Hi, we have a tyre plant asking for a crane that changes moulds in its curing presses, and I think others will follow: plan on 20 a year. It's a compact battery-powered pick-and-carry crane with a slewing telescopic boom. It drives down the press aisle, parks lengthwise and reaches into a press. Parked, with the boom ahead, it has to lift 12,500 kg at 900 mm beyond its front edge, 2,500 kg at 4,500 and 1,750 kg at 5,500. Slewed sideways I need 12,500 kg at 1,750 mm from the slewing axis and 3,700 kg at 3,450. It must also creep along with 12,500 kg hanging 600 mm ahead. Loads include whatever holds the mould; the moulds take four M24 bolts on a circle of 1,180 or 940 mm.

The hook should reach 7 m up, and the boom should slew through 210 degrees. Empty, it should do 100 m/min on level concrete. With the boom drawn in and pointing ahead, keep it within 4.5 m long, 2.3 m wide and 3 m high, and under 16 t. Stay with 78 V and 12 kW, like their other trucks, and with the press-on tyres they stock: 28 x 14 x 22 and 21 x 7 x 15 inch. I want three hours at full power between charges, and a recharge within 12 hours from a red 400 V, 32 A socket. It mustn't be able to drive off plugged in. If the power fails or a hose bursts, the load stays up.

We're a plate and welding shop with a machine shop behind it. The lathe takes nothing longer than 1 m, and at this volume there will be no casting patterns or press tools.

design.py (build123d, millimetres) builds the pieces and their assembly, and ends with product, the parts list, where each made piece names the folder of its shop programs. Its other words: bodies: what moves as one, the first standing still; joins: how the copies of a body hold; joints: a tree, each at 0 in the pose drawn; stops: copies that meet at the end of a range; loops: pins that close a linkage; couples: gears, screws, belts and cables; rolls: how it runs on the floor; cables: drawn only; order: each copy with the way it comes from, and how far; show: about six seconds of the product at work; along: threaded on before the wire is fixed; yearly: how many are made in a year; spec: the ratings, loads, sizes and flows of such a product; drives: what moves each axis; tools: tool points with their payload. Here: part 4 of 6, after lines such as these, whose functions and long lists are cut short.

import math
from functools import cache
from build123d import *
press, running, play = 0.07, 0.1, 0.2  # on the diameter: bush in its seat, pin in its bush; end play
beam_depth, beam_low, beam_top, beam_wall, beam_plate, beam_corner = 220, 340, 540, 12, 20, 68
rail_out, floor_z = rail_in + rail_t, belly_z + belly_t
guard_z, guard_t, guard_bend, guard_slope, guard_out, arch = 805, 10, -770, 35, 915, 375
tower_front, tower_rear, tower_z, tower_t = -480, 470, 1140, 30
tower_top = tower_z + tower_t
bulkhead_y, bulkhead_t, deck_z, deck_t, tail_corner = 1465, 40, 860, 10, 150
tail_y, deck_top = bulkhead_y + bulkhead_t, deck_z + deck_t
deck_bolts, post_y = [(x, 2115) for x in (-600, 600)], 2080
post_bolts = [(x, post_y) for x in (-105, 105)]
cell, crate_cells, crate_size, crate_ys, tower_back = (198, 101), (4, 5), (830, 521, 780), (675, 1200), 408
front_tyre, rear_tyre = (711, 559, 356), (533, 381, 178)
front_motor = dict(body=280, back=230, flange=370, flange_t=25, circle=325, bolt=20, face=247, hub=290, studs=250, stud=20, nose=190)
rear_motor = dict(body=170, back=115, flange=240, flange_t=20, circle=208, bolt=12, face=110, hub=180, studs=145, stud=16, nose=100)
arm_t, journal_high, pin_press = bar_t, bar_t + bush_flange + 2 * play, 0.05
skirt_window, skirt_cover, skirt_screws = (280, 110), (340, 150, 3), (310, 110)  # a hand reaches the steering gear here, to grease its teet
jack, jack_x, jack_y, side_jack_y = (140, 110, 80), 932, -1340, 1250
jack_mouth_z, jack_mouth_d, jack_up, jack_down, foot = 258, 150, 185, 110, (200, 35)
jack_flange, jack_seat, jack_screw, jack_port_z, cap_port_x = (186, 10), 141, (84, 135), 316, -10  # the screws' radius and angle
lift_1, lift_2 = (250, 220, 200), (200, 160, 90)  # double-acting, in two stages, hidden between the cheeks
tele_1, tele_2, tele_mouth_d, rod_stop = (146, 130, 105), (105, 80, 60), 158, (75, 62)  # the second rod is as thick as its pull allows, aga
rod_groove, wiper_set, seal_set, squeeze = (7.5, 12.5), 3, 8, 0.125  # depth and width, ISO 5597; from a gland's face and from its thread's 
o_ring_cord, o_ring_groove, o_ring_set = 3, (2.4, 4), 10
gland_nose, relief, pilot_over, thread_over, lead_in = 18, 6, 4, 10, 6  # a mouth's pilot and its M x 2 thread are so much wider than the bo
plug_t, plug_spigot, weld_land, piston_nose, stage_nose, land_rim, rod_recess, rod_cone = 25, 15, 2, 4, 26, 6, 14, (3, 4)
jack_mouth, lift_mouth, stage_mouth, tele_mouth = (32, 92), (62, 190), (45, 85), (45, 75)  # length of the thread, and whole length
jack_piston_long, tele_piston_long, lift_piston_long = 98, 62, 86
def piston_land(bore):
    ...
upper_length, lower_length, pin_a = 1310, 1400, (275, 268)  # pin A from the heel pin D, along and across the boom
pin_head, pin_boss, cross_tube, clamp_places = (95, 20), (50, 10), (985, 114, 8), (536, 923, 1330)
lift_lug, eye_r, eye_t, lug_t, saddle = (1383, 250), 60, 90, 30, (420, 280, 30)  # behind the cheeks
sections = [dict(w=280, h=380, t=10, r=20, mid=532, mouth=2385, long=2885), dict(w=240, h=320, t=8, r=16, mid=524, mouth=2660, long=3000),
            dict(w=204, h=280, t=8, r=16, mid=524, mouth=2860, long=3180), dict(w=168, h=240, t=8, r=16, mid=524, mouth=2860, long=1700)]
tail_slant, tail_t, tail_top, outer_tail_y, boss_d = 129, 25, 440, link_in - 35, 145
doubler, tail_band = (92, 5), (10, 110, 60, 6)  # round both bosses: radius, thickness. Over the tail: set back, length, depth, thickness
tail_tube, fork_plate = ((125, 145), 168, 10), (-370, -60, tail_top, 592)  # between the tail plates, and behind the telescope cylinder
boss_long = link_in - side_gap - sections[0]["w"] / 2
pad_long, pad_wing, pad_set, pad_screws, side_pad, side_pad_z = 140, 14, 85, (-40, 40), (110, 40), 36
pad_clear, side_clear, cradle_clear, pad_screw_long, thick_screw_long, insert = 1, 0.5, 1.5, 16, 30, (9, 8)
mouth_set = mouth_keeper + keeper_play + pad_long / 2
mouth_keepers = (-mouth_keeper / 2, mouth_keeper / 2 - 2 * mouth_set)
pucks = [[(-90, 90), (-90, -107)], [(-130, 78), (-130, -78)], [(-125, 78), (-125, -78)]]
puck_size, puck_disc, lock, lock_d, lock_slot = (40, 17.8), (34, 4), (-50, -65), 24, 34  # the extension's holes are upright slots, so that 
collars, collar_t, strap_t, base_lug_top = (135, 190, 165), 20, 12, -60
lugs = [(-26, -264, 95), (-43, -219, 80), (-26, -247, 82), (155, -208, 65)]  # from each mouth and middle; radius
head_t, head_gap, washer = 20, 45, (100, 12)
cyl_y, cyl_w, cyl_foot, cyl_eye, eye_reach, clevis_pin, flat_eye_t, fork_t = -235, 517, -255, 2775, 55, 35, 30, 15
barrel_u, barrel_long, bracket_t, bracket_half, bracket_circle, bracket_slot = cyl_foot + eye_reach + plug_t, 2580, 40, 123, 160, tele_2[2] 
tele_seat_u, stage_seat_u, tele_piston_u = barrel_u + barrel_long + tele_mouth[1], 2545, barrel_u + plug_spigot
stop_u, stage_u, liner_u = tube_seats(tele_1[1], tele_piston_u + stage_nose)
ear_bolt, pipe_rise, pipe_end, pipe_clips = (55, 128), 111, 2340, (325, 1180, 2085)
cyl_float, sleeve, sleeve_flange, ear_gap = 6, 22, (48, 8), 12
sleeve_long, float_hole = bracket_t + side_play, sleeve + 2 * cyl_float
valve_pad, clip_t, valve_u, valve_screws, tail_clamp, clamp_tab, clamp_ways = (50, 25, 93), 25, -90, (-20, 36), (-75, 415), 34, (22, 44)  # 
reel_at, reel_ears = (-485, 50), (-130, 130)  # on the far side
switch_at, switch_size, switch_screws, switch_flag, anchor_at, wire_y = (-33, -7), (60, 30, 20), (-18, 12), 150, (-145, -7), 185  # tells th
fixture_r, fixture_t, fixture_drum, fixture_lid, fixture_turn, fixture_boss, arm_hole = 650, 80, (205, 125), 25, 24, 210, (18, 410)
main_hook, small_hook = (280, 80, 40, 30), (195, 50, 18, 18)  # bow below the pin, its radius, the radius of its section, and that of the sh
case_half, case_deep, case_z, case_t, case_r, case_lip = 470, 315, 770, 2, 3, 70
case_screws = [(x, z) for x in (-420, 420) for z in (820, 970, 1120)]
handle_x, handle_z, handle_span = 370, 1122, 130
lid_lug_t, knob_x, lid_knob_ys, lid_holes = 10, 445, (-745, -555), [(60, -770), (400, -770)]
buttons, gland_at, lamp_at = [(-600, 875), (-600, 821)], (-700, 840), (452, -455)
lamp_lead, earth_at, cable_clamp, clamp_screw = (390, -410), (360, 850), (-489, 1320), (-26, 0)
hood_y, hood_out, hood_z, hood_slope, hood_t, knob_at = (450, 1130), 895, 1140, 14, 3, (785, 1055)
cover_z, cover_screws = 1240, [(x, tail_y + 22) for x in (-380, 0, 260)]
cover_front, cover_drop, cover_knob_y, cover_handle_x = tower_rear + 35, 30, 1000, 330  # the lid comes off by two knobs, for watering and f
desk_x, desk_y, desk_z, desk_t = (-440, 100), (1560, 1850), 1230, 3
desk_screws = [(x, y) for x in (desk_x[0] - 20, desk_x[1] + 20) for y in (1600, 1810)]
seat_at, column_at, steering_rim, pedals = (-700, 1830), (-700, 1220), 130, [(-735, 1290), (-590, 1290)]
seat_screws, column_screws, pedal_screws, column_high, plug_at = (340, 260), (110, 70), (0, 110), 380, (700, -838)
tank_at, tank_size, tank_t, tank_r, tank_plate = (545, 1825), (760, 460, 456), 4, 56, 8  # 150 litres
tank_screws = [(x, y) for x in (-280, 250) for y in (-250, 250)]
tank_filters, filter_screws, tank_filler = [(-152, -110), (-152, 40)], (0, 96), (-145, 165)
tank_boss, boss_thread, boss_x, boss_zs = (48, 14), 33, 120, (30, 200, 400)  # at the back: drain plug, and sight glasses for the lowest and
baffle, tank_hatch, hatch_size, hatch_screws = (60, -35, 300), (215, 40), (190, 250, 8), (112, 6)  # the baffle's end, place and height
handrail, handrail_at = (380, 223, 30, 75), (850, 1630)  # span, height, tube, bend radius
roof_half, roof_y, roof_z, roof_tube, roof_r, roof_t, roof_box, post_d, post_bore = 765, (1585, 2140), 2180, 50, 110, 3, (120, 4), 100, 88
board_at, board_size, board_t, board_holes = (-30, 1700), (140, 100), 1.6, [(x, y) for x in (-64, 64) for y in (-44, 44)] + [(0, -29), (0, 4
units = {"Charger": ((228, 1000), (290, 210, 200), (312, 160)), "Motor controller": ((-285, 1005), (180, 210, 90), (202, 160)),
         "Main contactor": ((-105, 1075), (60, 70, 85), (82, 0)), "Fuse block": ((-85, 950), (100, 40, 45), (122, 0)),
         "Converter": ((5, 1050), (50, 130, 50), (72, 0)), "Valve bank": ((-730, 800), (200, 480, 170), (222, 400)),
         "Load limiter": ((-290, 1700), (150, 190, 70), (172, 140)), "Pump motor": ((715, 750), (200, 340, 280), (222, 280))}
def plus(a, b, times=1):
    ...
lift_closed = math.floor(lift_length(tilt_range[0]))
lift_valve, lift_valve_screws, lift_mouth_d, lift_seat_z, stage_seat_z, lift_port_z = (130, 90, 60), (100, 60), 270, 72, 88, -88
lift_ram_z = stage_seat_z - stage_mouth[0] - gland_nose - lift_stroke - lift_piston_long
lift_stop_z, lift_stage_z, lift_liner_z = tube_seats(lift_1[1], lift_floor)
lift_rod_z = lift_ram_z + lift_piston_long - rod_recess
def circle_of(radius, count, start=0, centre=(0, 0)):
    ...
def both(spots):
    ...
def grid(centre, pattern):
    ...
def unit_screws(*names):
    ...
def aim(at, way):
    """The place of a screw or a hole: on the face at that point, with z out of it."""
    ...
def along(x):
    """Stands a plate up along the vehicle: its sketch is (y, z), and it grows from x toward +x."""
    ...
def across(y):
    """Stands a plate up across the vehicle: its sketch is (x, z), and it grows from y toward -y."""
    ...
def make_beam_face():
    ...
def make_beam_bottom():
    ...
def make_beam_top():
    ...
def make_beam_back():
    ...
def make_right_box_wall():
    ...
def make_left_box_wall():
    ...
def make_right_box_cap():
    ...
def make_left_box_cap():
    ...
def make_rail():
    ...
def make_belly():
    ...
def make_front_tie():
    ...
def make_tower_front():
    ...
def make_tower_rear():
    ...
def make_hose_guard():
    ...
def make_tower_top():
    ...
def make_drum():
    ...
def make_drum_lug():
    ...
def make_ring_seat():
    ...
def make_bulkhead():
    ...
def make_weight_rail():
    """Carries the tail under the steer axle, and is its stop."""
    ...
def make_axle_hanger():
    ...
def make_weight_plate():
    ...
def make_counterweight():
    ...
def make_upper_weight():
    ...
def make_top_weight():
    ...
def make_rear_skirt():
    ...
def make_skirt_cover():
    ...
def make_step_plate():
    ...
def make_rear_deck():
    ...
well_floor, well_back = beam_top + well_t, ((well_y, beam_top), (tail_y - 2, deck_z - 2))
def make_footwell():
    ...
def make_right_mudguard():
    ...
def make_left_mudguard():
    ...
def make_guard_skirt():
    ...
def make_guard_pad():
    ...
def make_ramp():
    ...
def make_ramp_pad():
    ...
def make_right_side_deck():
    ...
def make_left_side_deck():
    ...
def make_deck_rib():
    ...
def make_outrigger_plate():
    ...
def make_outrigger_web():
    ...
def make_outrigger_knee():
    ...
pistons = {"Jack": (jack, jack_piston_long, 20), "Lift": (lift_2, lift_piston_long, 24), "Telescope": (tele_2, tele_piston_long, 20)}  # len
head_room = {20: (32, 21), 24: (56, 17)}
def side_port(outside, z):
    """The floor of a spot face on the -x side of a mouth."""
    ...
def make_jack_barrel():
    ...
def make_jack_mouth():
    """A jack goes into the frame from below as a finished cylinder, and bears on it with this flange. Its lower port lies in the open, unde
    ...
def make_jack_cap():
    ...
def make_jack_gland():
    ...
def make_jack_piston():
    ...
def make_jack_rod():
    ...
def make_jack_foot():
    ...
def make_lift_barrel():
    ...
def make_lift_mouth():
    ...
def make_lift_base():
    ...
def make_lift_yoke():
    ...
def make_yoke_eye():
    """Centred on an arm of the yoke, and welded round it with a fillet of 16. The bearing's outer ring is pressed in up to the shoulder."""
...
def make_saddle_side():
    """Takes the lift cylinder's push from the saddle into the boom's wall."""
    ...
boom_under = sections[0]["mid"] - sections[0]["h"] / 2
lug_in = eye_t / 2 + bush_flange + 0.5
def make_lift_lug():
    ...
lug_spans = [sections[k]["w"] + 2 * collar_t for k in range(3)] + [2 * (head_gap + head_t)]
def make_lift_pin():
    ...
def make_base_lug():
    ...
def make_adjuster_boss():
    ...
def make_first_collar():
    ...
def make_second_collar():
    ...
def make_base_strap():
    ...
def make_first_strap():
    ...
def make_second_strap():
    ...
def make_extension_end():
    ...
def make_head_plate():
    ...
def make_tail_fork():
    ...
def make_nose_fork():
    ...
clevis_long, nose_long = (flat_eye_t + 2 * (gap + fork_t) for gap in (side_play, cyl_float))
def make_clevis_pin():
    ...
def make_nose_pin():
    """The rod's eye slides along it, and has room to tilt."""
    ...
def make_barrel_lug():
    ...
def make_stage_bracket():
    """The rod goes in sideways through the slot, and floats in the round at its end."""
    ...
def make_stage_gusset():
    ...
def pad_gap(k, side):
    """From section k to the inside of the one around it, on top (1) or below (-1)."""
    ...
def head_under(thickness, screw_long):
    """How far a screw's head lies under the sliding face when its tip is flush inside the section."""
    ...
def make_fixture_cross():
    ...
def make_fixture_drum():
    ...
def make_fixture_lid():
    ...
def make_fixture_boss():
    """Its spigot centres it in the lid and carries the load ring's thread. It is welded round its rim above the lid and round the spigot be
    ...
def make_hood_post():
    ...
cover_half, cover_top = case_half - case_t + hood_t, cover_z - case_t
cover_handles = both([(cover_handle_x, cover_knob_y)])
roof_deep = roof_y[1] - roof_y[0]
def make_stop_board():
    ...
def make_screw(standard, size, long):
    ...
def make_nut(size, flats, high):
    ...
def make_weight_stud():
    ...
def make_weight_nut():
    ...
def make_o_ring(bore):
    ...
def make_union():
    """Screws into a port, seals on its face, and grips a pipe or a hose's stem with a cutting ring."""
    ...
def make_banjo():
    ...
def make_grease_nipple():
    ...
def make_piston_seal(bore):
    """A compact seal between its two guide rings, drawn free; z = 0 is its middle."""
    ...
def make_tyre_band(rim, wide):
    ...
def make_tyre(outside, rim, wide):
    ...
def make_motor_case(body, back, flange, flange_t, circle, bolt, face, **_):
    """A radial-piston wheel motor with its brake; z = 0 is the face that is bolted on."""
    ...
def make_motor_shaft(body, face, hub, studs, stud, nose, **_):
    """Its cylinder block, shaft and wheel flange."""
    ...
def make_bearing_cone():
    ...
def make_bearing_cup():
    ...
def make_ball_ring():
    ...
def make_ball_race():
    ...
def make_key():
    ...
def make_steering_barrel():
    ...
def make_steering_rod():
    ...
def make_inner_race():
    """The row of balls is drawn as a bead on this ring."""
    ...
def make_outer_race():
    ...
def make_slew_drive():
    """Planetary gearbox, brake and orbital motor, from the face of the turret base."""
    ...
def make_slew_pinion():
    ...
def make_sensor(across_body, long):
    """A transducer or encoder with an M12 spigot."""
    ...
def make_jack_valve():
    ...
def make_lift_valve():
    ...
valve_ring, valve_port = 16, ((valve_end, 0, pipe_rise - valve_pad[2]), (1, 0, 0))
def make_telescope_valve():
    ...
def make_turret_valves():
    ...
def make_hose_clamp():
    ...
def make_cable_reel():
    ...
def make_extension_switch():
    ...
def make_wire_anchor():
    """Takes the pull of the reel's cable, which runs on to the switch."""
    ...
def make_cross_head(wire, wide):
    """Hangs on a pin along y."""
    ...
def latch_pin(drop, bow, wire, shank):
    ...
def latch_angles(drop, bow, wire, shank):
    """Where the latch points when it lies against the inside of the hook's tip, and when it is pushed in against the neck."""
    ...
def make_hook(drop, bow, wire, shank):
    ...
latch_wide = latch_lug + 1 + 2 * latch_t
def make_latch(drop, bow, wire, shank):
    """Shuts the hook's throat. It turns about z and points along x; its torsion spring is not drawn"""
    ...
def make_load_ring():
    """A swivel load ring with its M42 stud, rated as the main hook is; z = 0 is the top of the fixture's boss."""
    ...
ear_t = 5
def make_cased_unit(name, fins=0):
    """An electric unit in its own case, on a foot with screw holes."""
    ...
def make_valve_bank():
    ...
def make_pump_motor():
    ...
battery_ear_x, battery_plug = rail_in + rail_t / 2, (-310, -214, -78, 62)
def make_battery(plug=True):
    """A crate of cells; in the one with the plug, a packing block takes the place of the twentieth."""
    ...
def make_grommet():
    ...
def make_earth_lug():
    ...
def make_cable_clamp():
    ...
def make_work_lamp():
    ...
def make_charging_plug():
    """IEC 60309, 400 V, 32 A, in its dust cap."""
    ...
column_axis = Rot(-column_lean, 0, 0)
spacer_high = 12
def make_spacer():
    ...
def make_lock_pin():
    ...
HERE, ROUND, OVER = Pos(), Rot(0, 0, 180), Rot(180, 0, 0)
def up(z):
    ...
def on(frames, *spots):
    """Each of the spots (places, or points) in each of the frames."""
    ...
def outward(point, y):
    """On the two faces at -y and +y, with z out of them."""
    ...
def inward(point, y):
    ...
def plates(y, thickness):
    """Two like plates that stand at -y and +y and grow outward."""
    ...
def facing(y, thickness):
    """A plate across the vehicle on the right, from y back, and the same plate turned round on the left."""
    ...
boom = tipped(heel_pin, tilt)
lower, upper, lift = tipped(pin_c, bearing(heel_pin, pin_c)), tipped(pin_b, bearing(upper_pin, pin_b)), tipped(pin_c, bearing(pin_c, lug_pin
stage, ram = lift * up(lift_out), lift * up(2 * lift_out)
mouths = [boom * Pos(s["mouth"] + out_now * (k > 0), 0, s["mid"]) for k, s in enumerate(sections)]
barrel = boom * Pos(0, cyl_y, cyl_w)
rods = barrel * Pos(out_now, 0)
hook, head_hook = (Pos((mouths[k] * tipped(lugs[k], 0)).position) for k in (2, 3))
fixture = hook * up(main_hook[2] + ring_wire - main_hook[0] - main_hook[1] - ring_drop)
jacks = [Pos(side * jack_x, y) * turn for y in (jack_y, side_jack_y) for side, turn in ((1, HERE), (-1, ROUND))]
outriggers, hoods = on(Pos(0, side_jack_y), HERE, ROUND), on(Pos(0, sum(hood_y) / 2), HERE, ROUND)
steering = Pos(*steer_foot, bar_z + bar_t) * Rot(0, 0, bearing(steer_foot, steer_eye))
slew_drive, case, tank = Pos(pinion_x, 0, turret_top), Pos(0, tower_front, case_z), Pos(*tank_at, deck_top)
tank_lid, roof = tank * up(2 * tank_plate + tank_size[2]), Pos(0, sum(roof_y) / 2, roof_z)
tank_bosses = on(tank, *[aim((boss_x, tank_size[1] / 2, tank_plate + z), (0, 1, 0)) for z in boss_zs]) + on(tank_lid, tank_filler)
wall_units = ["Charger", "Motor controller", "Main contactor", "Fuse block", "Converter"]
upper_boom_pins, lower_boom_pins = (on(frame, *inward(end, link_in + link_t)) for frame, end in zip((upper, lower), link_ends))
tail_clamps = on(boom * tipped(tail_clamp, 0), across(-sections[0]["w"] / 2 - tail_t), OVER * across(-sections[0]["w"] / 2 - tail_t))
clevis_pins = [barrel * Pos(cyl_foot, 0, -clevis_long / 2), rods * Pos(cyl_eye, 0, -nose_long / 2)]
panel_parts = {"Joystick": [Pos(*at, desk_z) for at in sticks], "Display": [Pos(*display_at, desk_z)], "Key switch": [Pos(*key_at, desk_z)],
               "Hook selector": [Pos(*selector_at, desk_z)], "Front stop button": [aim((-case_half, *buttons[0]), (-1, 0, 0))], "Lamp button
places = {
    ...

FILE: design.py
    "Lift stage liner": [stage * up(lift_liner_z)],
    "Lift stage": [stage * up(lift_stage_z)],
    "Lift stage mouth": [stage * up(stage_seat_z) * OVER],
    "Lift stage gland": [stage * up(stage_seat_z) * OVER],
    "Lift piston": [ram * up(lift_ram_z)],
    "Lift rod": [ram * up(lift_rod_z)],
    "Lift eye": [ram * up(lift_closed) * across(eye_t / 2)],
    "Eye bush": on(ram, *inward((0, lift_closed), eye_t / 2)),
    "Eye nipple": [ram * aim((eye_r, 0, lift_closed), (1, 0, 0))],
    # base boom
    "Base boom bottom": mouths[:1],
    "Base boom top": mouths[:1],
    "Tail cover": [mouths[0] * Plane((tail_slant - sections[0]["long"], 0, -tail_rise / 2), (0, -1, 0), (-tail_rise, 0, -tail_slant)).location],
    "Inner tail plate": on(boom, *plates(sections[0]["w"] / 2, tail_t)),
    "Tail tube": [boom * inward(tail_tube[0], sections[0]["w"] / 2)[0]],
    "Outer tail plate": on(boom, *plates(outer_tail_y, tail_t)),
    "Tail doubler": on(boom, *plates(outer_tail_y + tail_t, doubler[1])),
    "Tail band": [mouths[0] * Pos(tail_band[0] - sections[0]["long"], 0)],
    "Tail boss": [boom * outward(pin, sections[0]["w"] / 2)[side] for side in (0, 1) for pin in (pin_a, (0, 0))],
    "Outer boom bush": [boom * inward(pin, sections[0]["w"] / 2 + boss_long)[side] for side in (0, 1) for pin in (pin_a, (0, 0))],
    "Inner boom bush": [boom * outward(pin, sections[0]["w"] / 2)[side] for side in (0, 1) for pin in (pin_a, (0, 0))],
    "Lift saddle": [boom * Pos(lift_lug[0], 0, boom_under - saddle[2])],
    "Saddle side": on(boom * Pos(lift_lug[0], 0), *plates(sections[0]["w"] / 2, strap_t)),
    "Lift lug": on(boom, *outward(lift_lug, lug_in)),
    "Lift pin": [boom * inward(lift_lug, lug_in + lug_t)[0]],
    "Base lug": on(mouths[0], *plates(sections[0]["w"] / 2, collar_t)),
    "Adjuster boss": on(mouths[0], *outward(pucks[0][0], sections[0]["w"] / 2)),
    "Base strap": [mouths[0] * up(-sections[0]["h"] / 2 - strap_t)],
    "Fork plate": [boom * across(-sections[0]["w"] / 2)],
    "Tail fork": on(barrel * Pos(cyl_foot, 0), up(-clevis_long / 2), up(clevis_long / 2 - fork_t)),
    "Barrel lug": [barrel * along(sections[0]["mouth"] - ear_gap - collar_t)],
    "Tail clamp": tail_clamps,
    "Tail clamp screw": on(tail_clamps, (clamp_tab, 0, 5)),
    "Cable reel": [mouths[0] * outward(reel_at, sections[0]["w"] / 2)[1]],
    # sliding sections
    "First section bottom": mouths[1:2],
    "First section top": mouths[1:2],
    "First collar": on(mouths[1], *plates(sections[1]["w"] / 2, collar_t)),
    "First strap": on(mouths[1], up(-sections[1]["h"] / 2 - strap_t), up(sections[1]["h"] / 2)),
    "Stage bracket": [rods * along(sections[1]["mouth"] - bracket_t)],
    "Stage gusset": on(rods * Pos(sections[1]["mouth"] - bracket_t, 0), up(-bracket_half), up(bracket_half - strap_t)),
    "Second section bottom": mouths[2:3],
    "Second section top": mouths[2:3],
    "Second collar": on(mouths[2], *plates(sections[2]["w"] / 2, collar_t)),
    "Second strap": on(mouths[2], up(-sections[2]["h"] / 2 - strap_t), up(sections[2]["h"] / 2)),
    "Nose fork": on(rods * Pos(cyl_eye, 0), up(-nose_long / 2), up(nose_long / 2 - fork_t)),
    "Extension bottom": mouths[3:],
    "Extension top": mouths[3:],
    "Extension end": [mouths[3] * along(0)],
    "Head plate": on(mouths[3], *plates(head_gap, head_t)),
    "Lock pin": [mouths[2] * inward(lock, lug_spans[2] / 2)[1]],
    "Limit switch": [mouths[2] * outward(switch_at, lug_spans[2] / 2)[1]],
    "Wire anchor": [mouths[2] * outward(anchor_at, lug_spans[2] / 2)[1]],
    # telescope cylinder
    "Telescope barrel": [barrel * along(barrel_u)],
    "Telescope base": [barrel * along(barrel_u - plug_t)],
    "Barrel eye": [barrel * Pos(cyl_foot, 0, -flat_eye_t / 2) * ROUND],
    "Barrel ear": [barrel * along(sections[0]["mouth"])],
    "Ear sleeve": on(barrel * along(sections[0]["mouth"] - ear_gap), ear_bolt),
    "Telescope mouth": [barrel * along(tele_seat_u) * OVER],
    "Telescope gland": [barrel * along(tele_seat_u) * OVER],
    "Valve pad": [barrel * Pos(valve_u, 0)],
    "Telescope valve": [barrel * Pos(valve_u, 0, valve_pad[2])],
    "Telescope valve screw": on(barrel * Pos(valve_u, 0, valve_pad[2] + 40), *[(x, 0) for x in valve_screws]),
    "Telescope valve O-ring": [barrel * Pos(tele_port, 0, valve_pad[2] + o_ring_groove[0] / 2)],
    "Return pipe": [barrel],
    "Pipe clip": on(barrel, *[along(u) for u in pipe_clips]),
    "Telescope stage piston": [rods * along(tele_piston_u)],
    "Telescope stage seal": [rods * along(tele_piston_u + stage_nose + piston_land(tele_1[1]) / 2)],
    "Telescope liner": [rods * along(liner_u)],
    "Telescope stage": [rods * along(stage_u)],
    "Stage stop": [rods * along(stop_u)],
    "Telescope stage mouth": [rods * along(stage_seat_u) * OVER],
    "Telescope stage gland": [rods * along(stage_seat_u) * OVER],
    "Bracket sleeve": on(rods * along(sections[1]["mouth"] - bracket_t), *circle_of(bracket_circle / 2, 4, 45)),
    "Telescope piston": [rods * along(ram_piston_u)],
    "Rod stop": [rods * along(ram_piston_u + tele_piston_long)],
    "Telescope rod": [rods * along(ram_piston_u + tele_piston_long - rod_recess)],
    "Rod eye": [rods * Pos(cyl_eye, 0, -flat_eye_t / 2)],
    "Clevis pin": clevis_pins[:1],
    "Nose pin": clevis_pins[1:],
    "Clevis washer": on(clevis_pins, OVER),
    "Clevis bolt": on(clevis_pins, OVER * up(8)),
    # hooks and mould fixture
    "Main cross head": [hook],
    "Main hook": [hook],
    "Head cross head": [head_hook],
    "Head hook": [head_hook],
    "Load ring": [fixture],
    "Fixture boss": [fixture * up(-fixture_lid)],
    "Fixture lid": [fixture * up(-2 * fixture_lid)],
    "Fixture drum": [fixture * up(-fixture_lid - fixture_drum[1])],
    "Fixture cross": [fixture * up(-fixture_lid - fixture_drum[1] - fixture_t) * Rot(0, 0, fixture_turn)],

    # power unit and electrics
    **{name: [across(tower_front) * Pos(*units[name][0])] for name in wall_units},
    "Unit screw": on(across(tower_front - ear_t), *unit_screws(*wall_units)),
    "Pump motor": [Pos(*units["Pump motor"][0], beam_top)],
    "Valve bank": [Pos(*units["Valve bank"][0], beam_top)],
    "Power unit screw": on(up(beam_top + ear_t), *unit_screws("Pump motor", "Valve bank")),
    "Battery": [Pos(0, crate_ys[0], floor_z)],
    "Rear battery": [Pos(0, crate_ys[1], floor_z)],
    "Battery screw": on(up(deck_z + 10), *both([(battery_ear_x, y) for y in crate_ys])),
    "Load limiter": [Pos(*units["Load limiter"][0], deck_top)],
    "Limiter screw": on(up(deck_top + ear_t), *unit_screws("Load limiter")),
    "Spacer": on(Pos(*board_at, deck_top), *board_holes),
    "Stop board": [Pos(*board_at, deck_top + spacer_high)],
    "Board screw": on(Pos(*board_at, deck_top + spacer_high + board_t), *board_holes),
    "Work lamp": [Pos(*lamp_at, tower_top)],
    "Lamp grommet": [Pos(*lamp_lead, tower_top)],
    "Earth lug": [across(tower_front) * Pos(*earth_at)],
    "Earth screw": [across(tower_front - 1) * Pos(*earth_at)],
    "Cable clamp": [Pos(*cable_clamp, deck_top)],
    "Cable clamp screw": [Pos(*plus(cable_clamp, clamp_screw), deck_top + ear_t)],
    "Charging plug": [Pos(*plug_at, guard_z + 34) * along(0)],
    **panel_parts,
    "Desk nut": on([at for name in list(panel_parts)[:5] for at in panel_parts[name]], up(-desk_t) * OVER),
    "Housing nut": on([at for name in list(panel_parts)[5:] for at in panel_parts[name]], up(-case_t) * OVER),
    # covers and driving position
    "Front housing": [case],
    "Housing floor": [case],
    "Lid lug": on([Pos(0, y, z - lid_lug_t) for y, z in (*[(y, tower_top - case_t) for y in lid_knob_ys], (cover_knob_y, cover_top))], (knob_x, 0), ROUND * Pos(knob_x, 0)),
    "Housing screw": on(across(tower_front - case_t), *case_screws),
    "Handle": [Pos(x, tower_front - case_deep, handle_z) * across(0) for x in (handle_x, -handle_x)] + [Pos(*at, cover_z) * Rot(0, 0, 90) for at in cover_handles],
    "Housing lid": [Pos(0, tower_front, tower_top)],
    "Lid knob": on(up(tower_top), *both([(knob_x, y) for y in lid_knob_ys])) + on(up(cover_z), *both([(knob_x, cover_knob_y)])),
    "Side hood": hoods,
    "Side panel": facing(hood_y[0], hood_t),
    "Rear panel": facing(hood_y[1] - hood_t, hood_t),
    "Hood knob": [aim((side * knob_at[0], y, knob_at[1]), (0, way, 0)) for side in (1, -1) for y, way in zip(hood_y, (-1, 1))],
    "Battery cover": [HERE],
    "Battery cover back": [HERE],
    "Battery cover side": [along(cover_half - hood_t), along(-cover_half)],
    "Desk": [HERE],
    "Desk back": [across(desk_y[1])],
    "Cover screw": on(up(deck_top + hood_t), *cover_screws, *desk_screws),
    "Tank bottom": [tank],
    "Tank wall": [tank * up(tank_plate) * ROUND],
    "Outer tank wall": [tank * up(tank_plate)],
    "Tank baffle": [tank * up(tank_plate) * across(baffle[1])],
    "Tank boss": tank_bosses,
    "Drain plug": on(tank_bosses[0], up(tank_boss[1])),
    "Sight glass": on(tank_bosses[1:-1], up(tank_boss[1])),
    "Tank hatch": on(tank_lid, tank_hatch),
    "Hatch screw": on(tank_lid * up(hatch_size[2]), *circle_of(*hatch_screws, 0, tank_hatch)),
    "Tank top": [tank_lid * up(-tank_plate)],
    "Handrail": [Pos(*handrail_at, tank_lid.position.Z)],
    "Tank screw": on(tank * up(tank_plate), *tank_screws),
    "Tank filter": on(tank_lid, *tank_filters),
    "Filter screw": on(on(tank_lid * up(8), *tank_filters), *grid((0, 0), filter_screws)),
    "Filler cap": on(tank_bosses[-1], up(tank_boss[1])),
    "Seat": [Pos(*seat_at, deck_top)],
    "Steering column": [Pos(*column_at, deck_top)],
    "Steering wheel": [Pos(*column_at, deck_top) * column_axis * up(column_high)],
    "Seat bolt": on(up(deck_top + ear_t), *grid(seat_at, seat_screws), *grid(column_at, column_screws)),
    "Pedal": on(up(well_floor), *pedals),
    "Pedal screw": on(on(up(well_floor + ear_t), *pedals), *grid((0, 0), pedal_screws)),
    "Post foot": [Pos(0, post_y, deck_top)],
    "Post bolt": on(up(deck_top + beam_plate), *post_bolts),
    "Roof post": [Pos(0, post_y, deck_top + beam_plate)],
    "Roof beam": [roof * across((roof_deep - roof_tube) / 2)],
    "Roof bow": on(roof, HERE, ROUND),
    "Roof sheet": [roof * up(roof_tube / 2)],
}
places["Handle screw"] = on(places["Handle"], *[Pos(x, 0, -case_t) * OVER for x in (-handle_span / 2, handle_span / 2)])
places["Skirt screw"] = on(places["Skirt cover"], *[(*at, skirt_cover[2]) for at in grid((0, 0), skirt_screws)])
places["Reel screw"] = on(places["Cable reel"], *[(u, 0, 6) for u in reel_ears])
places["Union"] = on(jacks, side_port(jack_mouth_d, jack_port_z)) + [lift * side_port(lift_mouth_d, lift_port_z), places["Telescope valve"][0] * aim(*valve_port)]
places["Lift valve screw"] = on(places["Lift valve"], *[(*at, lift_valve[2]) for at in grid((0, 0), lift_valve_screws)])
places["Lift transducer"] = on(places["Lift valve"], aim((0, lift_valve[1] / 2, lift_valve[2] / 2), (0, 1, 0))) + [lift * Rot(0, 0, -90) * side_port(lift_mouth_d, lift_port_z)]
places["Ear bolt"], places["Bracket screw"] = (on(places[name], up(sleeve_long + sleeve_flange[1])) for name in ("Ear sleeve", "Bracket sleeve"))
places["Limit switch screw"] = on(places["Limit switch"], *[(-u, 0, switch_size[2]) for u in switch_screws])

hooks = {"Main": (hook, main_hook), "Head": (head_hook, small_hook)}
for kind, (at, sizes) in hooks.items():
    places[f"{kind} latch"] = [at * along(0) * Pos(*latch_pin(*sizes)) * Rot(0, 0, latch_angles(*sizes)[0])]
places["Latch screw"], places["Latch nut"] = (on(places["Main latch"] + places["Head latch"], turn * up(latch_wide / 2)) for turn in (HERE, OVER))

# every gland has a wiper, a rod seal and an O-ring. Every piston on a rod has a screw, a seal and an O-ring
glands = {"Jack": (jack, jack_mouth[0], -15), "Lift": (lift_1, lift_mouth[0], -15), "Lift stage": (lift_2, stage_mouth[0], -15),
          "Telescope": (tele_1, tele_mouth[0], -17), "Telescope stage": (tele_2, stage_mouth[0], -ram_face)}
gland_rings = {kind: round(cylinder[1] + pilot_over - 2 * o_ring_groove[0]) for kind, (cylinder, *_) in glands.items()}
for kind, (_, long, face) in glands.items():
    for name, z in (("wiper", face + wiper_set), ("rod seal", long - seal_set - rod_groove[1]), ("gland seal", long + o_ring_set)):
        places[f"{kind} {name}"] = on(places[f"{kind} gland"], up(z))
for kind, (cylinder, long, screw) in pistons.items():
    places[f"{kind} piston seal"] = on(places[f"{kind} piston"], up(piston_nose + piston_land(cylinder[1]) / 2))
    places[f"{kind} piston O-ring"] = on(places[f"{kind} piston"], up(long - o_ring_set / 2))
    places[f"{kind} piston screw"] = on(places[f"{kind} piston"], up(head_room[screw][1]) * OVER)

# the steering's journals, with their washers and bolts
for name, journals in (("Bar pin", places["Bar pin"]), ("Steering pin", places["Steering pin"]), ("Anchor", [steering])):
    places[f"{name} washer"] = on(journals, up(journal_high))
    places[f"{name} bolt"] = on(journals, up(journal_high + 8))

# pins through the links and lugs, with their washers, bolts and nipples
for kind, pins in (("Upper", upper_boom_pins), ("Lower", lower_boom_pins)):
    places[f"{kind} boom pin"] = pins
    places[f"{kind} pin nipple"] = on(pins, up(-pin_head[1] - pin_boss[1]) * OVER)
    places[f"{kind} pin washer"] = on(pins, up(boom_pin_long))
    places[f"{kind} pin bolt"] = on(pins, up(boom_pin_long + washer[1]))
lug_pins = ["Base lug pin", "First lug pin", "Hook pin", "Head pin"]
for name, mouth_frame, lug, wide in zip(lug_pins, mouths, lugs, lug_spans):
    places[name] = [mouth_frame * inward(lug, wide / 2)[0]]
for name, wide in zip(lug_pins + ["Lift pin"], lug_spans + [2 * (lug_in + lug_t)]):
    places[f"{name} washer"] = on(places[name], OVER, up(wide))
    places[f"{name} bolt"] = on(places[f"{name} washer"], up(washer[1]))

# wear pads: at its tail a section slides in the one around it, at its mouth it guides the one inside it
stages = ["Base", "First", "Second", "Extension"]
for k, (kind, s) in enumerate(zip(stages, sections)):
    faces = {-1: up(-s["h"] / 2) * OVER, 1: up(s["h"] / 2)}
    if k < 3:
        floors = on(mouths[k] * Pos(-mouth_set, 0), *[face * up(-s["t"]) * OVER for face in faces.values()])
        places[f"{kind} mouth pad"] = floors[:1 if k == 0 else 2]
        places[f"{kind} insert"] = on(floors, *[Pos(u, 0) * OVER for u in pad_screws])
        places[f"{kind} mouth screw"] = [floor * Pos(u, 0, -s["t"] - strap_t * (k > 0 or side == 0)) * OVER for side, floor in enumerate(floors) for u in pad_screws]
        places[f"{kind} mouth keeper"] = on(floors, *[(u + mouth_set, 0) for u in mouth_keepers])
        places[f"{kind} keeper screw"] = [floor * Pos(u + mouth_set, y, -s["t"] - strap_t * (k > 0 or side == 0)) * OVER for side, floor in enumerate(floors) for u, y in keeper_spots]
        places[f"{kind} puck"] = [mouths[k] * outward(at, sections[k + 1]["w"] / 2 + play)[side] for side in (0, 1) for at in pucks[k]]
        places[f"{kind} adjuster"] = on(places[f"{kind} puck"], up(puck_size[1] + 40))
        places[f"{kind} lock nut"] = [mouths[k] * outward(at, lug_spans[k] / 2)[side] for side in (0, 1) for at in pucks[k]]
    if k == 0:
        places["Thick mouth pad"] = floors[1:]
    else:
        tails = [mouths[k] * Pos(u, 0) * faces[side] * up(pad_gap(k, side) - pad_clear) * OVER for pair in zip(*[tail_pad_places(k, side) for side in faces]) for side, u in zip(faces, pair)]
        places[f"{kind} tail pad"] = tails[:1] if k == 1 else tails
        places[f"{kind} tail keeper"] = [mouths[k] * Pos(u + off, 0) * faces[side] for side in faces for u in tail_pad_places(k, side) for off in (-keeper_off, keeper_off)]
        places[f"{kind} tail screw"] = on(places[f"{kind} tail pad"], *[Pos(0, y, head_under(pad_gap(k, -1) - pad_clear, pad_screw_long)) * OVER for y in pad_screws])
        places[f"{kind} side pad"] = on(mouths[k], *outward((tail_pad_places(k, 1)[0], side_pad_z), s["w"] / 2))
        places[f"{kind} side screw"] = on(places[f"{kind} side pad"], *[(u, 0, pad_screw_long - s["t"]) for u in pad_screws])
    if k == 1:
        places["Thick tail pad"] = tails[1:]
        places["Thick pad screw"] = on(tails[1:], *[Pos(0, y, head_under(pad_gap(1, 1) - pad_clear, thick_screw_long)) * OVER for y in pad_screws])
places["Puck disc"] = on([at for kind in stages[:3] for at in places[f"{kind} puck"]], up(puck_size[1] - puck_disc[1]))

screws = {name: size for size, names in {
    ("ISO4017", 8, 12): ["Cover screw", "Pedal screw"],
    ("ISO4017", 8, 16): ["Limiter screw", "Skirt screw", "Hatch screw", "Turret valve screw", "Reel screw", "Filter screw", "Housing screw", "Earth screw"],
    ("ISO4017", 8, 28): ["First mouth screw", "Second mouth screw"],
    ("ISO4017", 8, 30): ["Base mouth screw"],
    ("ISO4017", 10, 16): ["Seat bolt"],
    ("ISO4017", 10, 20): ["Tank screw"],
    ("ISO4017", 10, 25): ["Step screw"],
    ("ISO4017", 10, 28): ["First keeper screw", "Second keeper screw"],
    ("ISO4017", 10, 30): ["Base keeper screw"],
    ("ISO4017", 12, 30): ["Axle pin screw"],
    ("ISO4017", 16, 35): ["Clevis bolt", "Bar pin bolt", "Steering pin bolt", "Anchor bolt"],
    ("ISO4017", 20, 50): ["Front wheel bolt"],
    ("ISO4017", 16, 45): ["Rear wheel bolt"],
    ("ISO4017", 20, 240): ["Deck bolt"],
    ("ISO4017", 20, 260): ["Post bolt"],
    ("ISO4017", 20, 40): ["Base adjuster", "First adjuster", "Second adjuster"],
    ("ISO4017", 24, 45): [f"{name} bolt" for name in ["Kingpin", "Sector", "Upper pin", "Lower pin", "Lift pin", *lug_pins]],
    ("ISO4017", 24, 90): ["Lift piston screw"],
    ("ISO4762", 6, 30): ["Latch screw", "Limit switch screw"],
    ("ISO4762", 8, 16): ["Link clamp screw", "Tail clamp screw", "Cable clamp screw"],
    ("ISO4762", 8, 20): ["Unit screw"],
    ("ISO4762", 8, 50): ["Telescope valve screw"],
    ("ISO4762", 10, 16): ["Power unit screw"],
    ("ISO4762", 10, 25): ["Jack screw"],
    ("ISO4762", 10, 75): ["Jack valve screw", "Lift valve screw"],
    ("ISO4762", 12, 25): ["Battery screw"],
    ("ISO4762", 12, 45): ["Rear motor screw", "Drive screw"],
    ("ISO4762", 12, 70): ["Bracket screw", "Ear bolt"],
    ("ISO4762", 16, 100): ["Inner ring screw"],
    ("ISO4762", 20, 40): ["Foot screw"],
    ("ISO4762", 20, 60): ["Front motor screw"],
    ("ISO4762", 20, 65): ["Telescope piston screw"],
    ("ISO4762", 20, 100): ["Jack piston screw", "Sector screw"],
    ("ISO4762", 20, 120): ["Outer ring bolt"],
    ("ISO10642", 8, pad_screw_long): [f"{kind} {place} screw" for kind in stages[1:] for place in ("tail", "side")],
    ("ISO10642", 8, thick_screw_long): ["Thick pad screw"],
    ("ISO10642", 8, 25): ["Turret ball screw"],
    ("ISO10642", 12, 45): ["Cap screw"],
    ("ISO7380", 6, 12): ["Pad screw", "Handle screw"],
    ("ISO7045", 3, 6): ["Board screw"],
}.items() for name in names}

# One piece that serves in several groups of places. Its copies are numbered through the groups in this order
shared = {
    "Pin bolt": [f"{name} bolt" for name in ("Kingpin", "Sector", "Upper pin", "Lower pin", *lug_pins[1:], "Lift pin")],
    "Journal bolt": [f"{name} bolt" for name in ("Clevis", "Bar pin", "Steering pin", "Anchor")],
    "Link eye": ["Upper link eye", "Lower link eye"],
    "Link bearing": ["Upper link bearing", "Lower link bearing", "Yoke bearing"],
    "Link shim": ["Link shim", "Yoke shim"],
    "Float sleeve": ["Ear sleeve", "Bracket sleeve"],
    "Key switch": ["Key switch", "Hook selector"],
    **{name.capitalize(): [f"{kind} {name}" for kind in stages[:3]] for name in ("insert", "puck", "lock nut", "mouth keeper")},
    **{name.capitalize(): [f"{kind} {name}" for kind in stages[1:3]] for name in ("adjuster", "mouth screw", "keeper screw")},
    **{name.capitalize(): [f"{kind} {name}" for kind in stages[1:]] for name in ("side pad", "tail keeper")},
    "Wear pad screw": [f"{kind} {place} screw" for kind in stages[1:] for place in ("tail", "side")],
}
piece_in = {group: (name, sum(len(places[before]) for before in groups[:k])) for name, groups in shared.items() for k, group in enumerate(groups)}


if __name__ == "__main__":
    assembly = Compound(children=[
        *[at * make_belly() for at in places["Belly"]],  # Belly
        *[at * make_rail() for at in places["Rail"]],  # Rail
        *[at * make_front_tie() for at in places["Front tie"]],  # Front tie
        *[at * make_tower_front() for at in places["Tower front"]],  # Tower front
        *[at * make_tower_rear() for at in places["Tower rear"]],  # Tower rear
        *[at * make_tower_top() for at in places["Tower top"]],  # Tower top
        *[at * make_hose_guard() for at in places["Hose guard"]],  # Hose guard
        *[at * make_bulkhead() for at in places["Bulkhead"]],  # Bulkhead
        *[at * make_drum() for at in places["Drum"]],  # Drum
        *[at * make_ring_seat() for at in places["Ring seat"]],  # Ring seat
        *[at * make_drum_lug() for at in places["Drum lug"]],  # Drum lug
        *[at * make_beam_back() for at in places["Beam back"]],  # Beam back
        *[at * make_beam_bottom() for at in places["Beam bottom"]],  # Beam bottom
        *[at * make_beam_top() for at in places["Beam top"]],  # Beam top
        *[at * make_beam_face() for at in places["Beam face"]],  # Beam face
        *[at * make_right_box_wall() for at in places["Right box wall"]],  # Right box wall
        *[at * make_left_box_wall() for at in places["Left box wall"]],  # Left box wall
        *[at * make_right_box_cap() for at in places["Right box cap"]],  # Right box cap
        *[at * make_left_box_cap() for at in places["Left box cap"]],  # Left box cap
        *[at * make_ramp() for at in places["Ramp"]],  # Ramp
        *[at * make_right_mudguard() for at in places["Right mudguard"]],  # Right mudguard
        *[at * make_left_mudguard() for at in places["Left mudguard"]],  # Left mudguard
        *[at * make_guard_skirt() for at in places["Guard skirt"]],  # Guard skirt
        *[at * make_deck_rib() for at in places["Deck rib"]],  # Deck rib
        *[at * make_right_side_deck() for at in places["Right side deck"]],  # Right side deck
        *[at * make_left_side_deck() for at in places["Left side deck"]],  # Left side deck
        *[at * make_hood_post() for at in places["Hood post"]],  # Hood post
        *[at * make_outrigger_plate() for at in places["Outrigger plate"]],  # Outrigger plate
        *[at * make_outrigger_web() for at in places["Outrigger web"]],  # Outrigger web
        *[at * make_outrigger_knee() for at in places["Outrigger knee"]],  # Outrigger knee
        *[at * make_step_plate() for at in places["Step plate"]],  # Step plate
        *[at * make_footwell() for at in places["Footwell"]],  # Footwell
        *[at * make_weight_rail() for at in places["Weight rail"]],  # Weight rail
        *[at * make_axle_hanger() for at in places["Axle hanger"]],  # Axle hanger
        *[at * make_weight_plate() for at in places["Weight plate"]],  # Weight plate
        *[at * make_axle_plate() for at in places["Axle plate"]],  # Axle plate
        *[at * make_axle_lug() for at in places["Axle lug"]],  # Axle lug
        *[at * make_axle_bush() for at in places["Axle bush"]],  # Axle bush
        *[at * make_axle_shim() for at in places["Axle shim"]],  # Axle shim
        *[at * make_axle_pin() for at in places["Axle pin"]],  # Axle pin
        *[at * make_axle_pin_plate() for at in places["Axle pin plate"]],  # Axle pin plate
        *[at * make_screw(*screws["Axle pin screw"]) for at in places["Axle pin screw"]],  # Axle pin screw
        *[at * make_rear_skirt() for at in places["Rear skirt"]],  # Rear skirt
        *[at * make_skirt_cover() for at in places["Skirt cover"]],  # Skirt cover
        *[at * make_screw(*screws["Skirt screw"]) for at in places["Skirt screw"]],  # Skirt screw
        *[at * make_kingpin_housing() for at in places["Kingpin housing"]],  # Kingpin housing
        *[at * make_steering_anchor() for at in places["Steering anchor"]],  # Steering anchor
        *[at * make_upper_weight() for at in places["Upper weight"]],  # Upper weight
        *[at * make_counterweight() for at in places["Counterweight"]],  # Counterweight
        *[at * make_weight_stud() for at in places["Weight stud"]],  # Weight stud
        *[at * make_weight_nut() for at in places["Weight nut"]],  # Weight nut
        *[at * make_top_weight() for at in places["Top weight"]],  # Top weight
        *[at * make_rear_deck() for at in places["Rear deck"]],  # Rear deck
        *[at * make_screw(*screws["Deck bolt"]) for at in places["Deck bolt"]],  # Deck bolt
        *[at * make_screw(*screws["Step screw"]) for at in places["Step screw"]],  # Step screw
        *[at * make_guard_pad() for at in places["Guard pad"]],  # Guard pad
        *[at * make_ramp_pad() for at in places["Ramp pad"]],  # Ramp pad
        *[at * make_screw(*screws["Pad screw"]) for at in places["Pad screw"]],  # Pad screw
        *[at * make_jack_barrel() for at in places["Jack barrel"]],  # Jack barrel
        *[at * make_jack_mouth() for at in places["Jack mouth"]],  # Jack mouth
        *[at * make_jack_cap() for at in places["Jack cap"]],  # Jack cap
        *[at * make_jack_gland() for at in places["Jack gland"]],  # Jack gland
        *[at * make_jack_piston() for at in places["Jack piston"]],  # Jack piston
        *[at * make_jack_rod() for at in places["Jack rod"]],  # Jack rod
        *[at * make_jack_foot() for at in places["Jack foot"]],  # Jack foot
        *[at * make_screw(*screws["Foot screw"]) for at in places["Foot screw"]],  # Foot screw
        *[at * make_screw(*screws["Jack screw"]) for at in places["Jack screw"]],  # Jack screw
        *[at * make_union() for at in places["Union"]],  # Union
        *[at * make_banjo() for at in places["Jack banjo"]],  # Jack banjo
        *[at * make_jack_valve() for at in places["Jack valve"]],  # Jack valve
        *[at * make_screw(*screws["Jack valve screw"]) for at in places["Jack valve screw"]],  # Jack valve screw
        *[at * make_sensor(22, 60) for at in places["Jack transducer"]],  # Jack transducer
        *[at * make_motor_case(**front_motor) for at in places["Front motor case"]],  # Front motor case
        *[at * make_motor_shaft(**front_motor) for at in places["Front motor shaft"]],  # Front motor shaft
        *[at * make_screw(*screws["Front motor screw"]) for at in places["Front motor screw"]],  # Front motor screw
        *[at * make_front_disc() for at in places["Front disc"]],  # Front disc
        *[at * make_front_rim() for at in places["Front rim"]],  # Front rim
        *[at * make_tyre_band(*front_tyre[1:]) for at in places["Front tyre band"]],  # Front tyre band
        *[at * make_tyre(*front_tyre) for at in places["Front tyre"]],  # Front tyre
        *[at * make_screw(*screws["Front wheel bolt"]) for at in places["Front wheel bolt"]],  # Front wheel bolt
        *[at * make_motor_case(**rear_motor) for at in places["Rear motor case"]],  # Rear motor case
        *[at * make_motor_shaft(**rear_motor) for at in places["Rear motor shaft"]],  # Rear motor shaft
        *[at * make_screw(*screws["Rear motor screw"]) for at in places["Rear motor screw"]],  # Rear motor screw
        *[at * make_rear_disc() for at in places["Rear disc"]],  # Rear disc
        *[at * make_rear_rim() for at in places["Rear rim"]],  # Rear rim
        *[at * make_tyre_band(*rear_tyre[1:]) for at in places["Rear tyre band"]],  # Rear tyre band
        *[at * make_tyre(*rear_tyre) for at in places["Rear tyre"]],  # Rear tyre
        *[at * make_screw(*screws["Rear wheel bolt"]) for at in places["Rear wheel bolt"]],  # Rear wheel bolt
        *[at * make_knuckle_leg() for at in places["Knuckle leg"]],  # Knuckle leg
        *[at * make_knuckle_top() for at in places["Knuckle top"]],  # Knuckle top
        *[at * make_kingpin() for at in places["Kingpin"]],  # Kingpin
        *[at * make_bearing_cone() for at in places["Lower bearing cone"]],  # Lower bearing cone
        *[at * make_bearing_cup() for at in places["Lower bearing cup"]],  # Lower bearing cup
        *[at * make_bearing_cone() for at in places["Upper bearing cone"]],  # Upper bearing cone
        *[at * make_bearing_cup() for at in places["Upper bearing cup"]],  # Upper bearing cup
        *[at * make_bearing_spacer() for at in places["Bearing spacer"]],  # Bearing spacer
        *[at * make_key() for at in places["Key"]],  # Key
        *[at * make_steering_gear() for at in places["Steering gear"]],  # Steering gear
        *[at * make_pin_washer() for at in places["Kingpin washer"]],  # Kingpin washer
        *[at * make_screw(*screws["Kingpin bolt"]) for at in places["Kingpin bolt"]],  # Pin bolt
        *[at * make_sector_pivot() for at in places["Sector pivot"]],  # Sector pivot
        *[at * make_steering_sector() for at in places["Steering sector"]],  # Steering sector
        *[at * make_steering_arm() for at in places["Steering arm"]],  # Steering arm
        *[at * make_screw(*screws["Sector screw"]) for at in places["Sector screw"]],  # Sector screw
        *[at * make_sector_bush() for at in places["Sector bush"]],  # Sector bush
        *[at * make_pin_washer() for at in places["Sector washer"]],  # Sector washer
        *[at * make_screw(*screws["Sector bolt"]) for at in places["Sector bolt"]],  # Pin bolt
        *[at * make_steering_bar() for at in places["Steering bar"]],  # Steering bar
        *[at * make_bar_bush() for at in places["Bar bush"]],  # Bar bush
        *[at * make_steering_pin() for at in places["Bar pin"]],  # Bar pin
        *[at * make_steering_barrel() for at in places["Steering barrel"]],  # Steering barrel
        *[at * make_steering_rod() for at in places["Steering rod"]],  # Steering rod
        *[at * make_steering_pin() for at in places["Steering pin"]],  # Steering pin
        *[at * make_inner_race() for at in places["Inner race"]],  # Inner race
        *[at * make_outer_race() for at in places["Outer race"]],  # Outer race
        *[at * make_screw(*screws["Inner ring screw"]) for at in places["Inner ring screw"]],  # Inner ring screw
        *[at * make_screw(*screws["Outer ring bolt"]) for at in places["Outer ring bolt"]],  # Outer ring bolt
        *[at * make_turret_base() for at in places["Turret base"]],  # Turret base

        *[at * make_cheek() for at in places["Cheek"]],  # Cheek
        *[at * make_rear_turret_skirt() for at in places["Rear turret skirt"]],  # Rear turret skirt
        *[at * make_turret_rib() for at in places["Turret rib"]],  # Turret rib
        *[at * make_front_turret_skirt() for at in places["Front turret skirt"]],  # Front turret skirt
        *[at * make_rear_turret_lid() for at in places["Rear turret lid"]],  # Rear turret lid
        *[at * make_front_turret_lid() for at in places["Front turret lid"]],  # Front turret lid
        *[at * make_slew_drive() for at in places["Slew drive"]],  # Slew drive
        *[at * make_slew_pinion() for at in places["Slew pinion"]],  # Slew pinion
        *[at * make_screw(*screws["Drive screw"]) for at in places["Drive screw"]],  # Drive screw
        *[at * make_sensor(50, 50) for at in places["Slew encoder"]],  # Slew encoder
        *[at * make_turret_valves() for at in places["Turret valves"]],  # Turret valves
        *[at * make_screw(*screws["Turret valve screw"]) for at in places["Turret valve screw"]],  # Turret valve screw
        *[at * make_upper_turret_pin() for at in places["Upper turret pin"]],  # Upper turret pin
        *[at * make_lower_turret_pin() for at in places["Lower turret pin"]],  # Lower turret pin
        *[at * make_screw(*screws["Cap screw"]) for at in places["Cap screw"]],  # Cap screw
        *[at * make_grease_nipple() for at in places["Cap nipple"]],  # Cap nipple
        *[at * make_upper_link() for at in places["Upper link"]],  # Upper link
        *[at * make_lower_link() for at in places["Lower link"]],  # Lower link
        *[at * make_link_tube() for at in places["Link tube"]],  # Link tube
        *[at * make_link_eye() for at in places["Upper link eye"]],  # Link eye
        *[at * make_link_eye() for at in places["Lower link eye"]],  # Link eye
        *[at * make_ball_race() for at in places["Upper link bearing"]],  # Link bearing
        *[at * make_ball_race() for at in places["Lower link bearing"]],  # Link bearing
        *[at * make_ball_ring() for at in places["Turret ball"]],  # Turret ball
        *[at * make_ball_washer() for at in places["Turret ball washer"]],  # Turret ball washer
        *[at * make_screw(*screws["Turret ball screw"]) for at in places["Turret ball screw"]],  # Turret ball screw
        *[at * make_link_shim() for at in places["Link shim"]],  # Link shim
        *[at * make_link_shim() for at in places["Yoke shim"]],  # Link shim
        *[at * make_pin_stop() for at in places["Upper pin stop"]],  # Upper pin stop
        *[at * make_pin_stop() for at in places["Lower pin stop"]],  # Lower pin stop
        *[at * make_hose_clamp() for at in places["Link clamp"]],  # Link clamp
        *[at * make_screw(*screws["Link clamp screw"]) for at in places["Link clamp screw"]],  # Link clamp screw
        *[at * make_lift_yoke() for at in places["Lift yoke"]],  # Lift yoke
        *[at * make_yoke_eye() for at in places["Yoke eye"]],  # Yoke eye
        *[at * make_ball_race() for at in places["Yoke bearing"]],  # Link bearing
        *[at * make_lift_barrel() for at in places["Lift barrel"]],  # Lift barrel
        *[at * make_lift_base() for at in places["Lift base"]],  # Lift base
        *[at * make_lift_valve() for at in places["Lift valve"]],  # Lift valve
        *[at * make_lift_mouth() for at in places["Lift mouth"]],  # Lift mouth
        *[at * make_lift_gland() for at in places["Lift gland"]],  # Lift gland
        *[at * make_grease_nipple() for at in places["Yoke nipple"]],  # Yoke nipple
        *[at * make_lift_stage_piston() for at in places["Lift stage piston"]],  # Lift stage piston
        *[at * make_piston_seal(lift_1[1]) for at in places["Lift stage seal"]],  # Lift stage seal
        *[at * make_lift_stage_stop() for at in places["Lift stage stop"]],  # Lift stage stop
        *[at * make_lift_stage_liner() for at in places["Lift stage liner"]],  # Lift stage liner
        *[at * make_lift_stage() for at in places["Lift stage"]],  # Lift stage
        *[at * make_lift_stage_mouth() for at in places["Lift stage mouth"]],  # Lift stage mouth
        *[at * make_lift_stage_gland() for at in places["Lift stage gland"]],  # Lift stage gland
        *[at * make_lift_piston() for at in places["Lift piston"]],  # Lift piston
        *[at * make_lift_rod() for at in places["Lift rod"]],  # Lift rod
        *[at * make_lift_eye() for at in places["Lift eye"]],  # Lift eye
        *[at * make_eye_bush() for at in places["Eye bush"]],  # Eye bush
        *[at * make_grease_nipple() for at in places["Eye nipple"]],  # Eye nipple
        *[at * make_base_boom_bottom() for at in places["Base boom bottom"]],  # Base boom bottom
        *[at * make_base_boom_top() for at in places["Base boom top"]],  # Base boom top
        *[at * make_tail_cover() for at in places["Tail cover"]],  # Tail cover
        *[at * make_inner_tail_plate() for at in places["Inner tail plate"]],  # Inner tail plate
        *[at * make_tail_tube() for at in places["Tail tube"]],  # Tail tube
        *[at * make_outer_tail_plate() for at in places["Outer tail plate"]],  # Outer tail plate
        *[at * make_tail_doubler() for at in places["Tail doubler"]],  # Tail doubler
        *[at * make_tail_band() for at in places["Tail band"]],  # Tail band
        *[at * make_tail_boss() for at in places["Tail boss"]],  # Tail boss
        *[at * make_boom_bush() for at in places["Outer boom bush"]],  # Outer boom bush
        *[at * make_boom_bush() for at in places["Inner boom bush"]],  # Inner boom bush
        *[at * make_lift_saddle() for at in places["Lift saddle"]],  # Lift saddle
        *[at * make_saddle_side() for at in places["Saddle side"]],  # Saddle side
        *[at * make_lift_lug() for at in places["Lift lug"]],  # Lift lug
        *[at * make_lift_pin() for at in places["Lift pin"]],  # Lift pin
        *[at * make_base_lug() for at in places["Base lug"]],  # Base lug
        *[at * make_adjuster_boss() for at in places["Adjuster boss"]],  # Adjuster boss
        *[at * make_base_strap() for at in places["Base strap"]],  # Base strap
        *[at * make_fork_plate() for at in places["Fork plate"]],  # Fork plate
        *[at * make_tail_fork() for at in places["Tail fork"]],  # Tail fork
        *[at * make_barrel_lug() for at in places["Barrel lug"]],  # Barrel lug
        *[at * make_hose_clamp() for at in places["Tail clamp"]],  # Tail clamp
        *[at * make_screw(*screws["Tail clamp screw"]) for at in places["Tail clamp screw"]],  # Tail clamp screw
        *[at * make_cable_reel() for at in places["Cable reel"]],  # Cable reel
        *[at * make_first_section_bottom() for at in places["First section bottom"]],  # First section bottom
        *[at * make_first_section_top() for at in places["First section top"]],  # First section top
        *[at * make_first_collar() for at in places["First collar"]],  # First collar
        *[at * make_first_strap() for at in places["First strap"]],  # First strap
        *[at * make_stage_bracket() for at in places["Stage bracket"]],  # Stage bracket
        *[at * make_stage_gusset() for at in places["Stage gusset"]],  # Stage gusset
        *[at * make_second_section_bottom() for at in places["Second section bottom"]],  # Second section bottom
        *[at * make_second_section_top() for at in places["Second section top"]],  # Second section top
        *[at * make_second_collar() for at in places["Second collar"]],  # Second collar
        *[at * make_second_strap() for at in places["Second strap"]],  # Second strap
        *[at * make_nose_fork() for at in places["Nose fork"]],  # Nose fork
        *[at * make_extension_bottom() for at in places["Extension bottom"]],  # Extension bottom
        *[at * make_extension_top() for at in places["Extension top"]],  # Extension top
        *[at * make_extension_end() for at in places["Extension end"]],  # Extension end
        *[at * make_head_plate() for at in places["Head plate"]],  # Head plate
        *[at * make_lock_pin() for at in places["Lock pin"]],  # Lock pin
        *[at * make_extension_switch() for at in places["Limit switch"]],  # Limit switch
        *[at * make_screw(*screws["Limit switch screw"]) for at in places["Limit switch screw"]],  # Limit switch screw
        *[at * make_wire_anchor() for at in places["Wire anchor"]],  # Wire anchor
        *[at * make_telescope_barrel() for at in places["Telescope barrel"]],  # Telescope barrel
        *[at * make_telescope_base() for at in places["Telescope base"]],  # Telescope base
        *[at * make_flat_eye() for at in places["Barrel eye"]],  # Barrel eye
        *[at * make_barrel_ear() for at in places["Barrel ear"]],  # Barrel ear
        *[at * make_float_sleeve() for at in places["Ear sleeve"]],  # Float sleeve
        *[at * make_screw(*screws["Ear bolt"]) for at in places["Ear bolt"]],  # Ear bolt
        *[at * make_telescope_mouth() for at in places["Telescope mouth"]],  # Telescope mouth
        *[at * make_telescope_gland() for at in places["Telescope gland"]],  # Telescope gland
        *[at * make_valve_pad() for at in places["Valve pad"]],  # Valve pad
        *[at * make_telescope_valve() for at in places["Telescope valve"]],  # Telescope valve
        *[at * make_screw(*screws["Telescope valve screw"]) for at in places["Telescope valve screw"]],  # Telescope valve screw
        *[at * make_o_ring(valve_ring) for at in places["Telescope valve O-ring"]],  # Telescope valve O-ring
        *[at * make_return_pipe() for at in places["Return pipe"]],  # Return pipe
        *[at * make_pipe_clip() for at in places["Pipe clip"]],  # Pipe clip
        *[at * make_telescope_stage_piston() for at in places["Telescope stage piston"]],  # Telescope stage piston
        *[at * make_piston_seal(tele_1[1]) for at in places["Telescope stage seal"]],  # Telescope stage seal
        *[at * make_telescope_liner() for at in places["Telescope liner"]],  # Telescope liner
        *[at * make_telescope_stage() for at in places["Telescope stage"]],  # Telescope stage
        *[at * make_stage_stop() for at in places["Stage stop"]],  # Stage stop
        *[at * make_telescope_stage_mouth() for at in places["Telescope stage mouth"]],  # Telescope stage mouth
        *[at * make_telescope_stage_gland() for at in places["Telescope stage gland"]],  # Telescope stage gland
        *[at * make_float_sleeve() for at in places["Bracket sleeve"]],  # Float sleeve
        *[at * make_screw(*screws["Bracket screw"]) for at in places["Bracket screw"]],  # Bracket screw
        *[at * make_telescope_piston() for at in places["Telescope piston"]],  # Telescope piston
        *[at * make_rod_stop() for at in places["Rod stop"]],  # Rod stop
        *[at * make_telescope_rod() for at in places["Telescope rod"]],  # Telescope rod
        *[at * make_flat_eye() for at in places["Rod eye"]],  # Rod eye
        *[at * make_clevis_pin() for at in places["Clevis pin"]],  # Clevis pin
        *[at * make_nose_pin() for at in places["Nose pin"]],  # Nose pin
        *[at * make_end_washer() for at in places["Clevis washer"]],  # Clevis washer
        *[at * make_screw(*screws["Clevis bolt"]) for at in places["Clevis bolt"]],  # Journal bolt
        *[at * make_cross_head(main_hook[3], sections[2]["w"] - 2) for at in places["Main cross head"]],  # Main cross head
        *[at * make_hook(*main_hook) for at in places["Main hook"]],  # Main hook
        *[at * make_latch(*main_hook) for at in places["Main latch"]],  # Main latch
        *[at * make_screw(*screws["Latch screw"]) for at in places["Latch screw"]],  # Latch screw
        *[at * make_nut(6, 10, 7) for at in places["Latch nut"]],  # Latch nut
        *[at * make_cross_head(small_hook[3], 2 * head_gap - 2) for at in places["Head cross head"]],  # Head cross head
        *[at * make_hook(*small_hook) for at in places["Head hook"]],  # Head hook
        *[at * make_latch(*small_hook) for at in places["Head latch"]],  # Head latch
        *[at * make_load_ring() for at in places["Load ring"]],  # Load ring
        *[at * make_fixture_boss() for at in places["Fixture boss"]],  # Fixture boss
        *[at * make_fixture_lid() for at in places["Fixture lid"]],  # Fixture lid
        *[at * make_fixture_drum() for at in places["Fixture drum"]],  # Fixture drum
        *[at * make_fixture_cross() for at in places["Fixture cross"]],  # Fixture cross
        *[at * make_cased_unit("Charger", 12) for at in places["Charger"]],  # Charger
        *[at * make_cased_unit("Motor controller", 7) for at in places["Motor controller"]],  # Motor controller
        *[at * make_cased_unit("Main contactor") for at in places["Main contactor"]],  # Main contactor
        *[at * make_cased_unit("Fuse block") for at in places["Fuse block"]],  # Fuse block
        *[at * make_cased_unit("Converter") for at in places["Converter"]],  # Converter
        *[at * make_screw(*screws["Unit screw"]) for at in places["Unit screw"]],  # Unit screw
        *[at * make_pump_motor() for at in places["Pump motor"]],  # Pump motor
        *[at * make_valve_bank() for at in places["Valve bank"]],  # Valve bank
        *[at * make_screw(*screws["Power unit screw"]) for at in places["Power unit screw"]],  # Power unit screw
        *[at * make_battery() for at in places["Battery"]],  # Battery
        *[at * make_battery(plug=False) for at in places["Rear battery"]],  # Rear battery
        *[at * make_screw(*screws["Battery screw"]) for at in places["Battery screw"]],  # Battery screw
        *[at * make_cased_unit("Load limiter") for at in places["Load limiter"]],  # Load limiter
        *[at * make_screw(*screws["Limiter screw"]) for at in places["Limiter screw"]],  # Limiter screw
        *[at * make_spacer() for at in places["Spacer"]],  # Spacer
        *[at * make_stop_board() for at in places["Stop board"]],  # Stop board
        *[at * make_screw(*screws["Board screw"]) for at in places["Board screw"]],  # Board screw
        *[at * make_work_lamp() for at in places["Work lamp"]],  # Work lamp
        *[at * make_grommet() for at in places["Lamp grommet"]],  # Lamp grommet
        *[at * make_earth_lug() for at in places["Earth lug"]],  # Earth lug
        *[at * make_screw(*screws["Earth screw"]) for at in places["Earth screw"]],  # Earth screw
        *[at * make_cable_clamp() for at in places["Cable clamp"]],  # Cable clamp
        *[at * make_screw(*screws["Cable clamp screw"]) for at in places["Cable clamp screw"]],  # Cable clamp screw
        *[at * make_charging_plug() for at in places["Charging plug"]],  # Charging plug
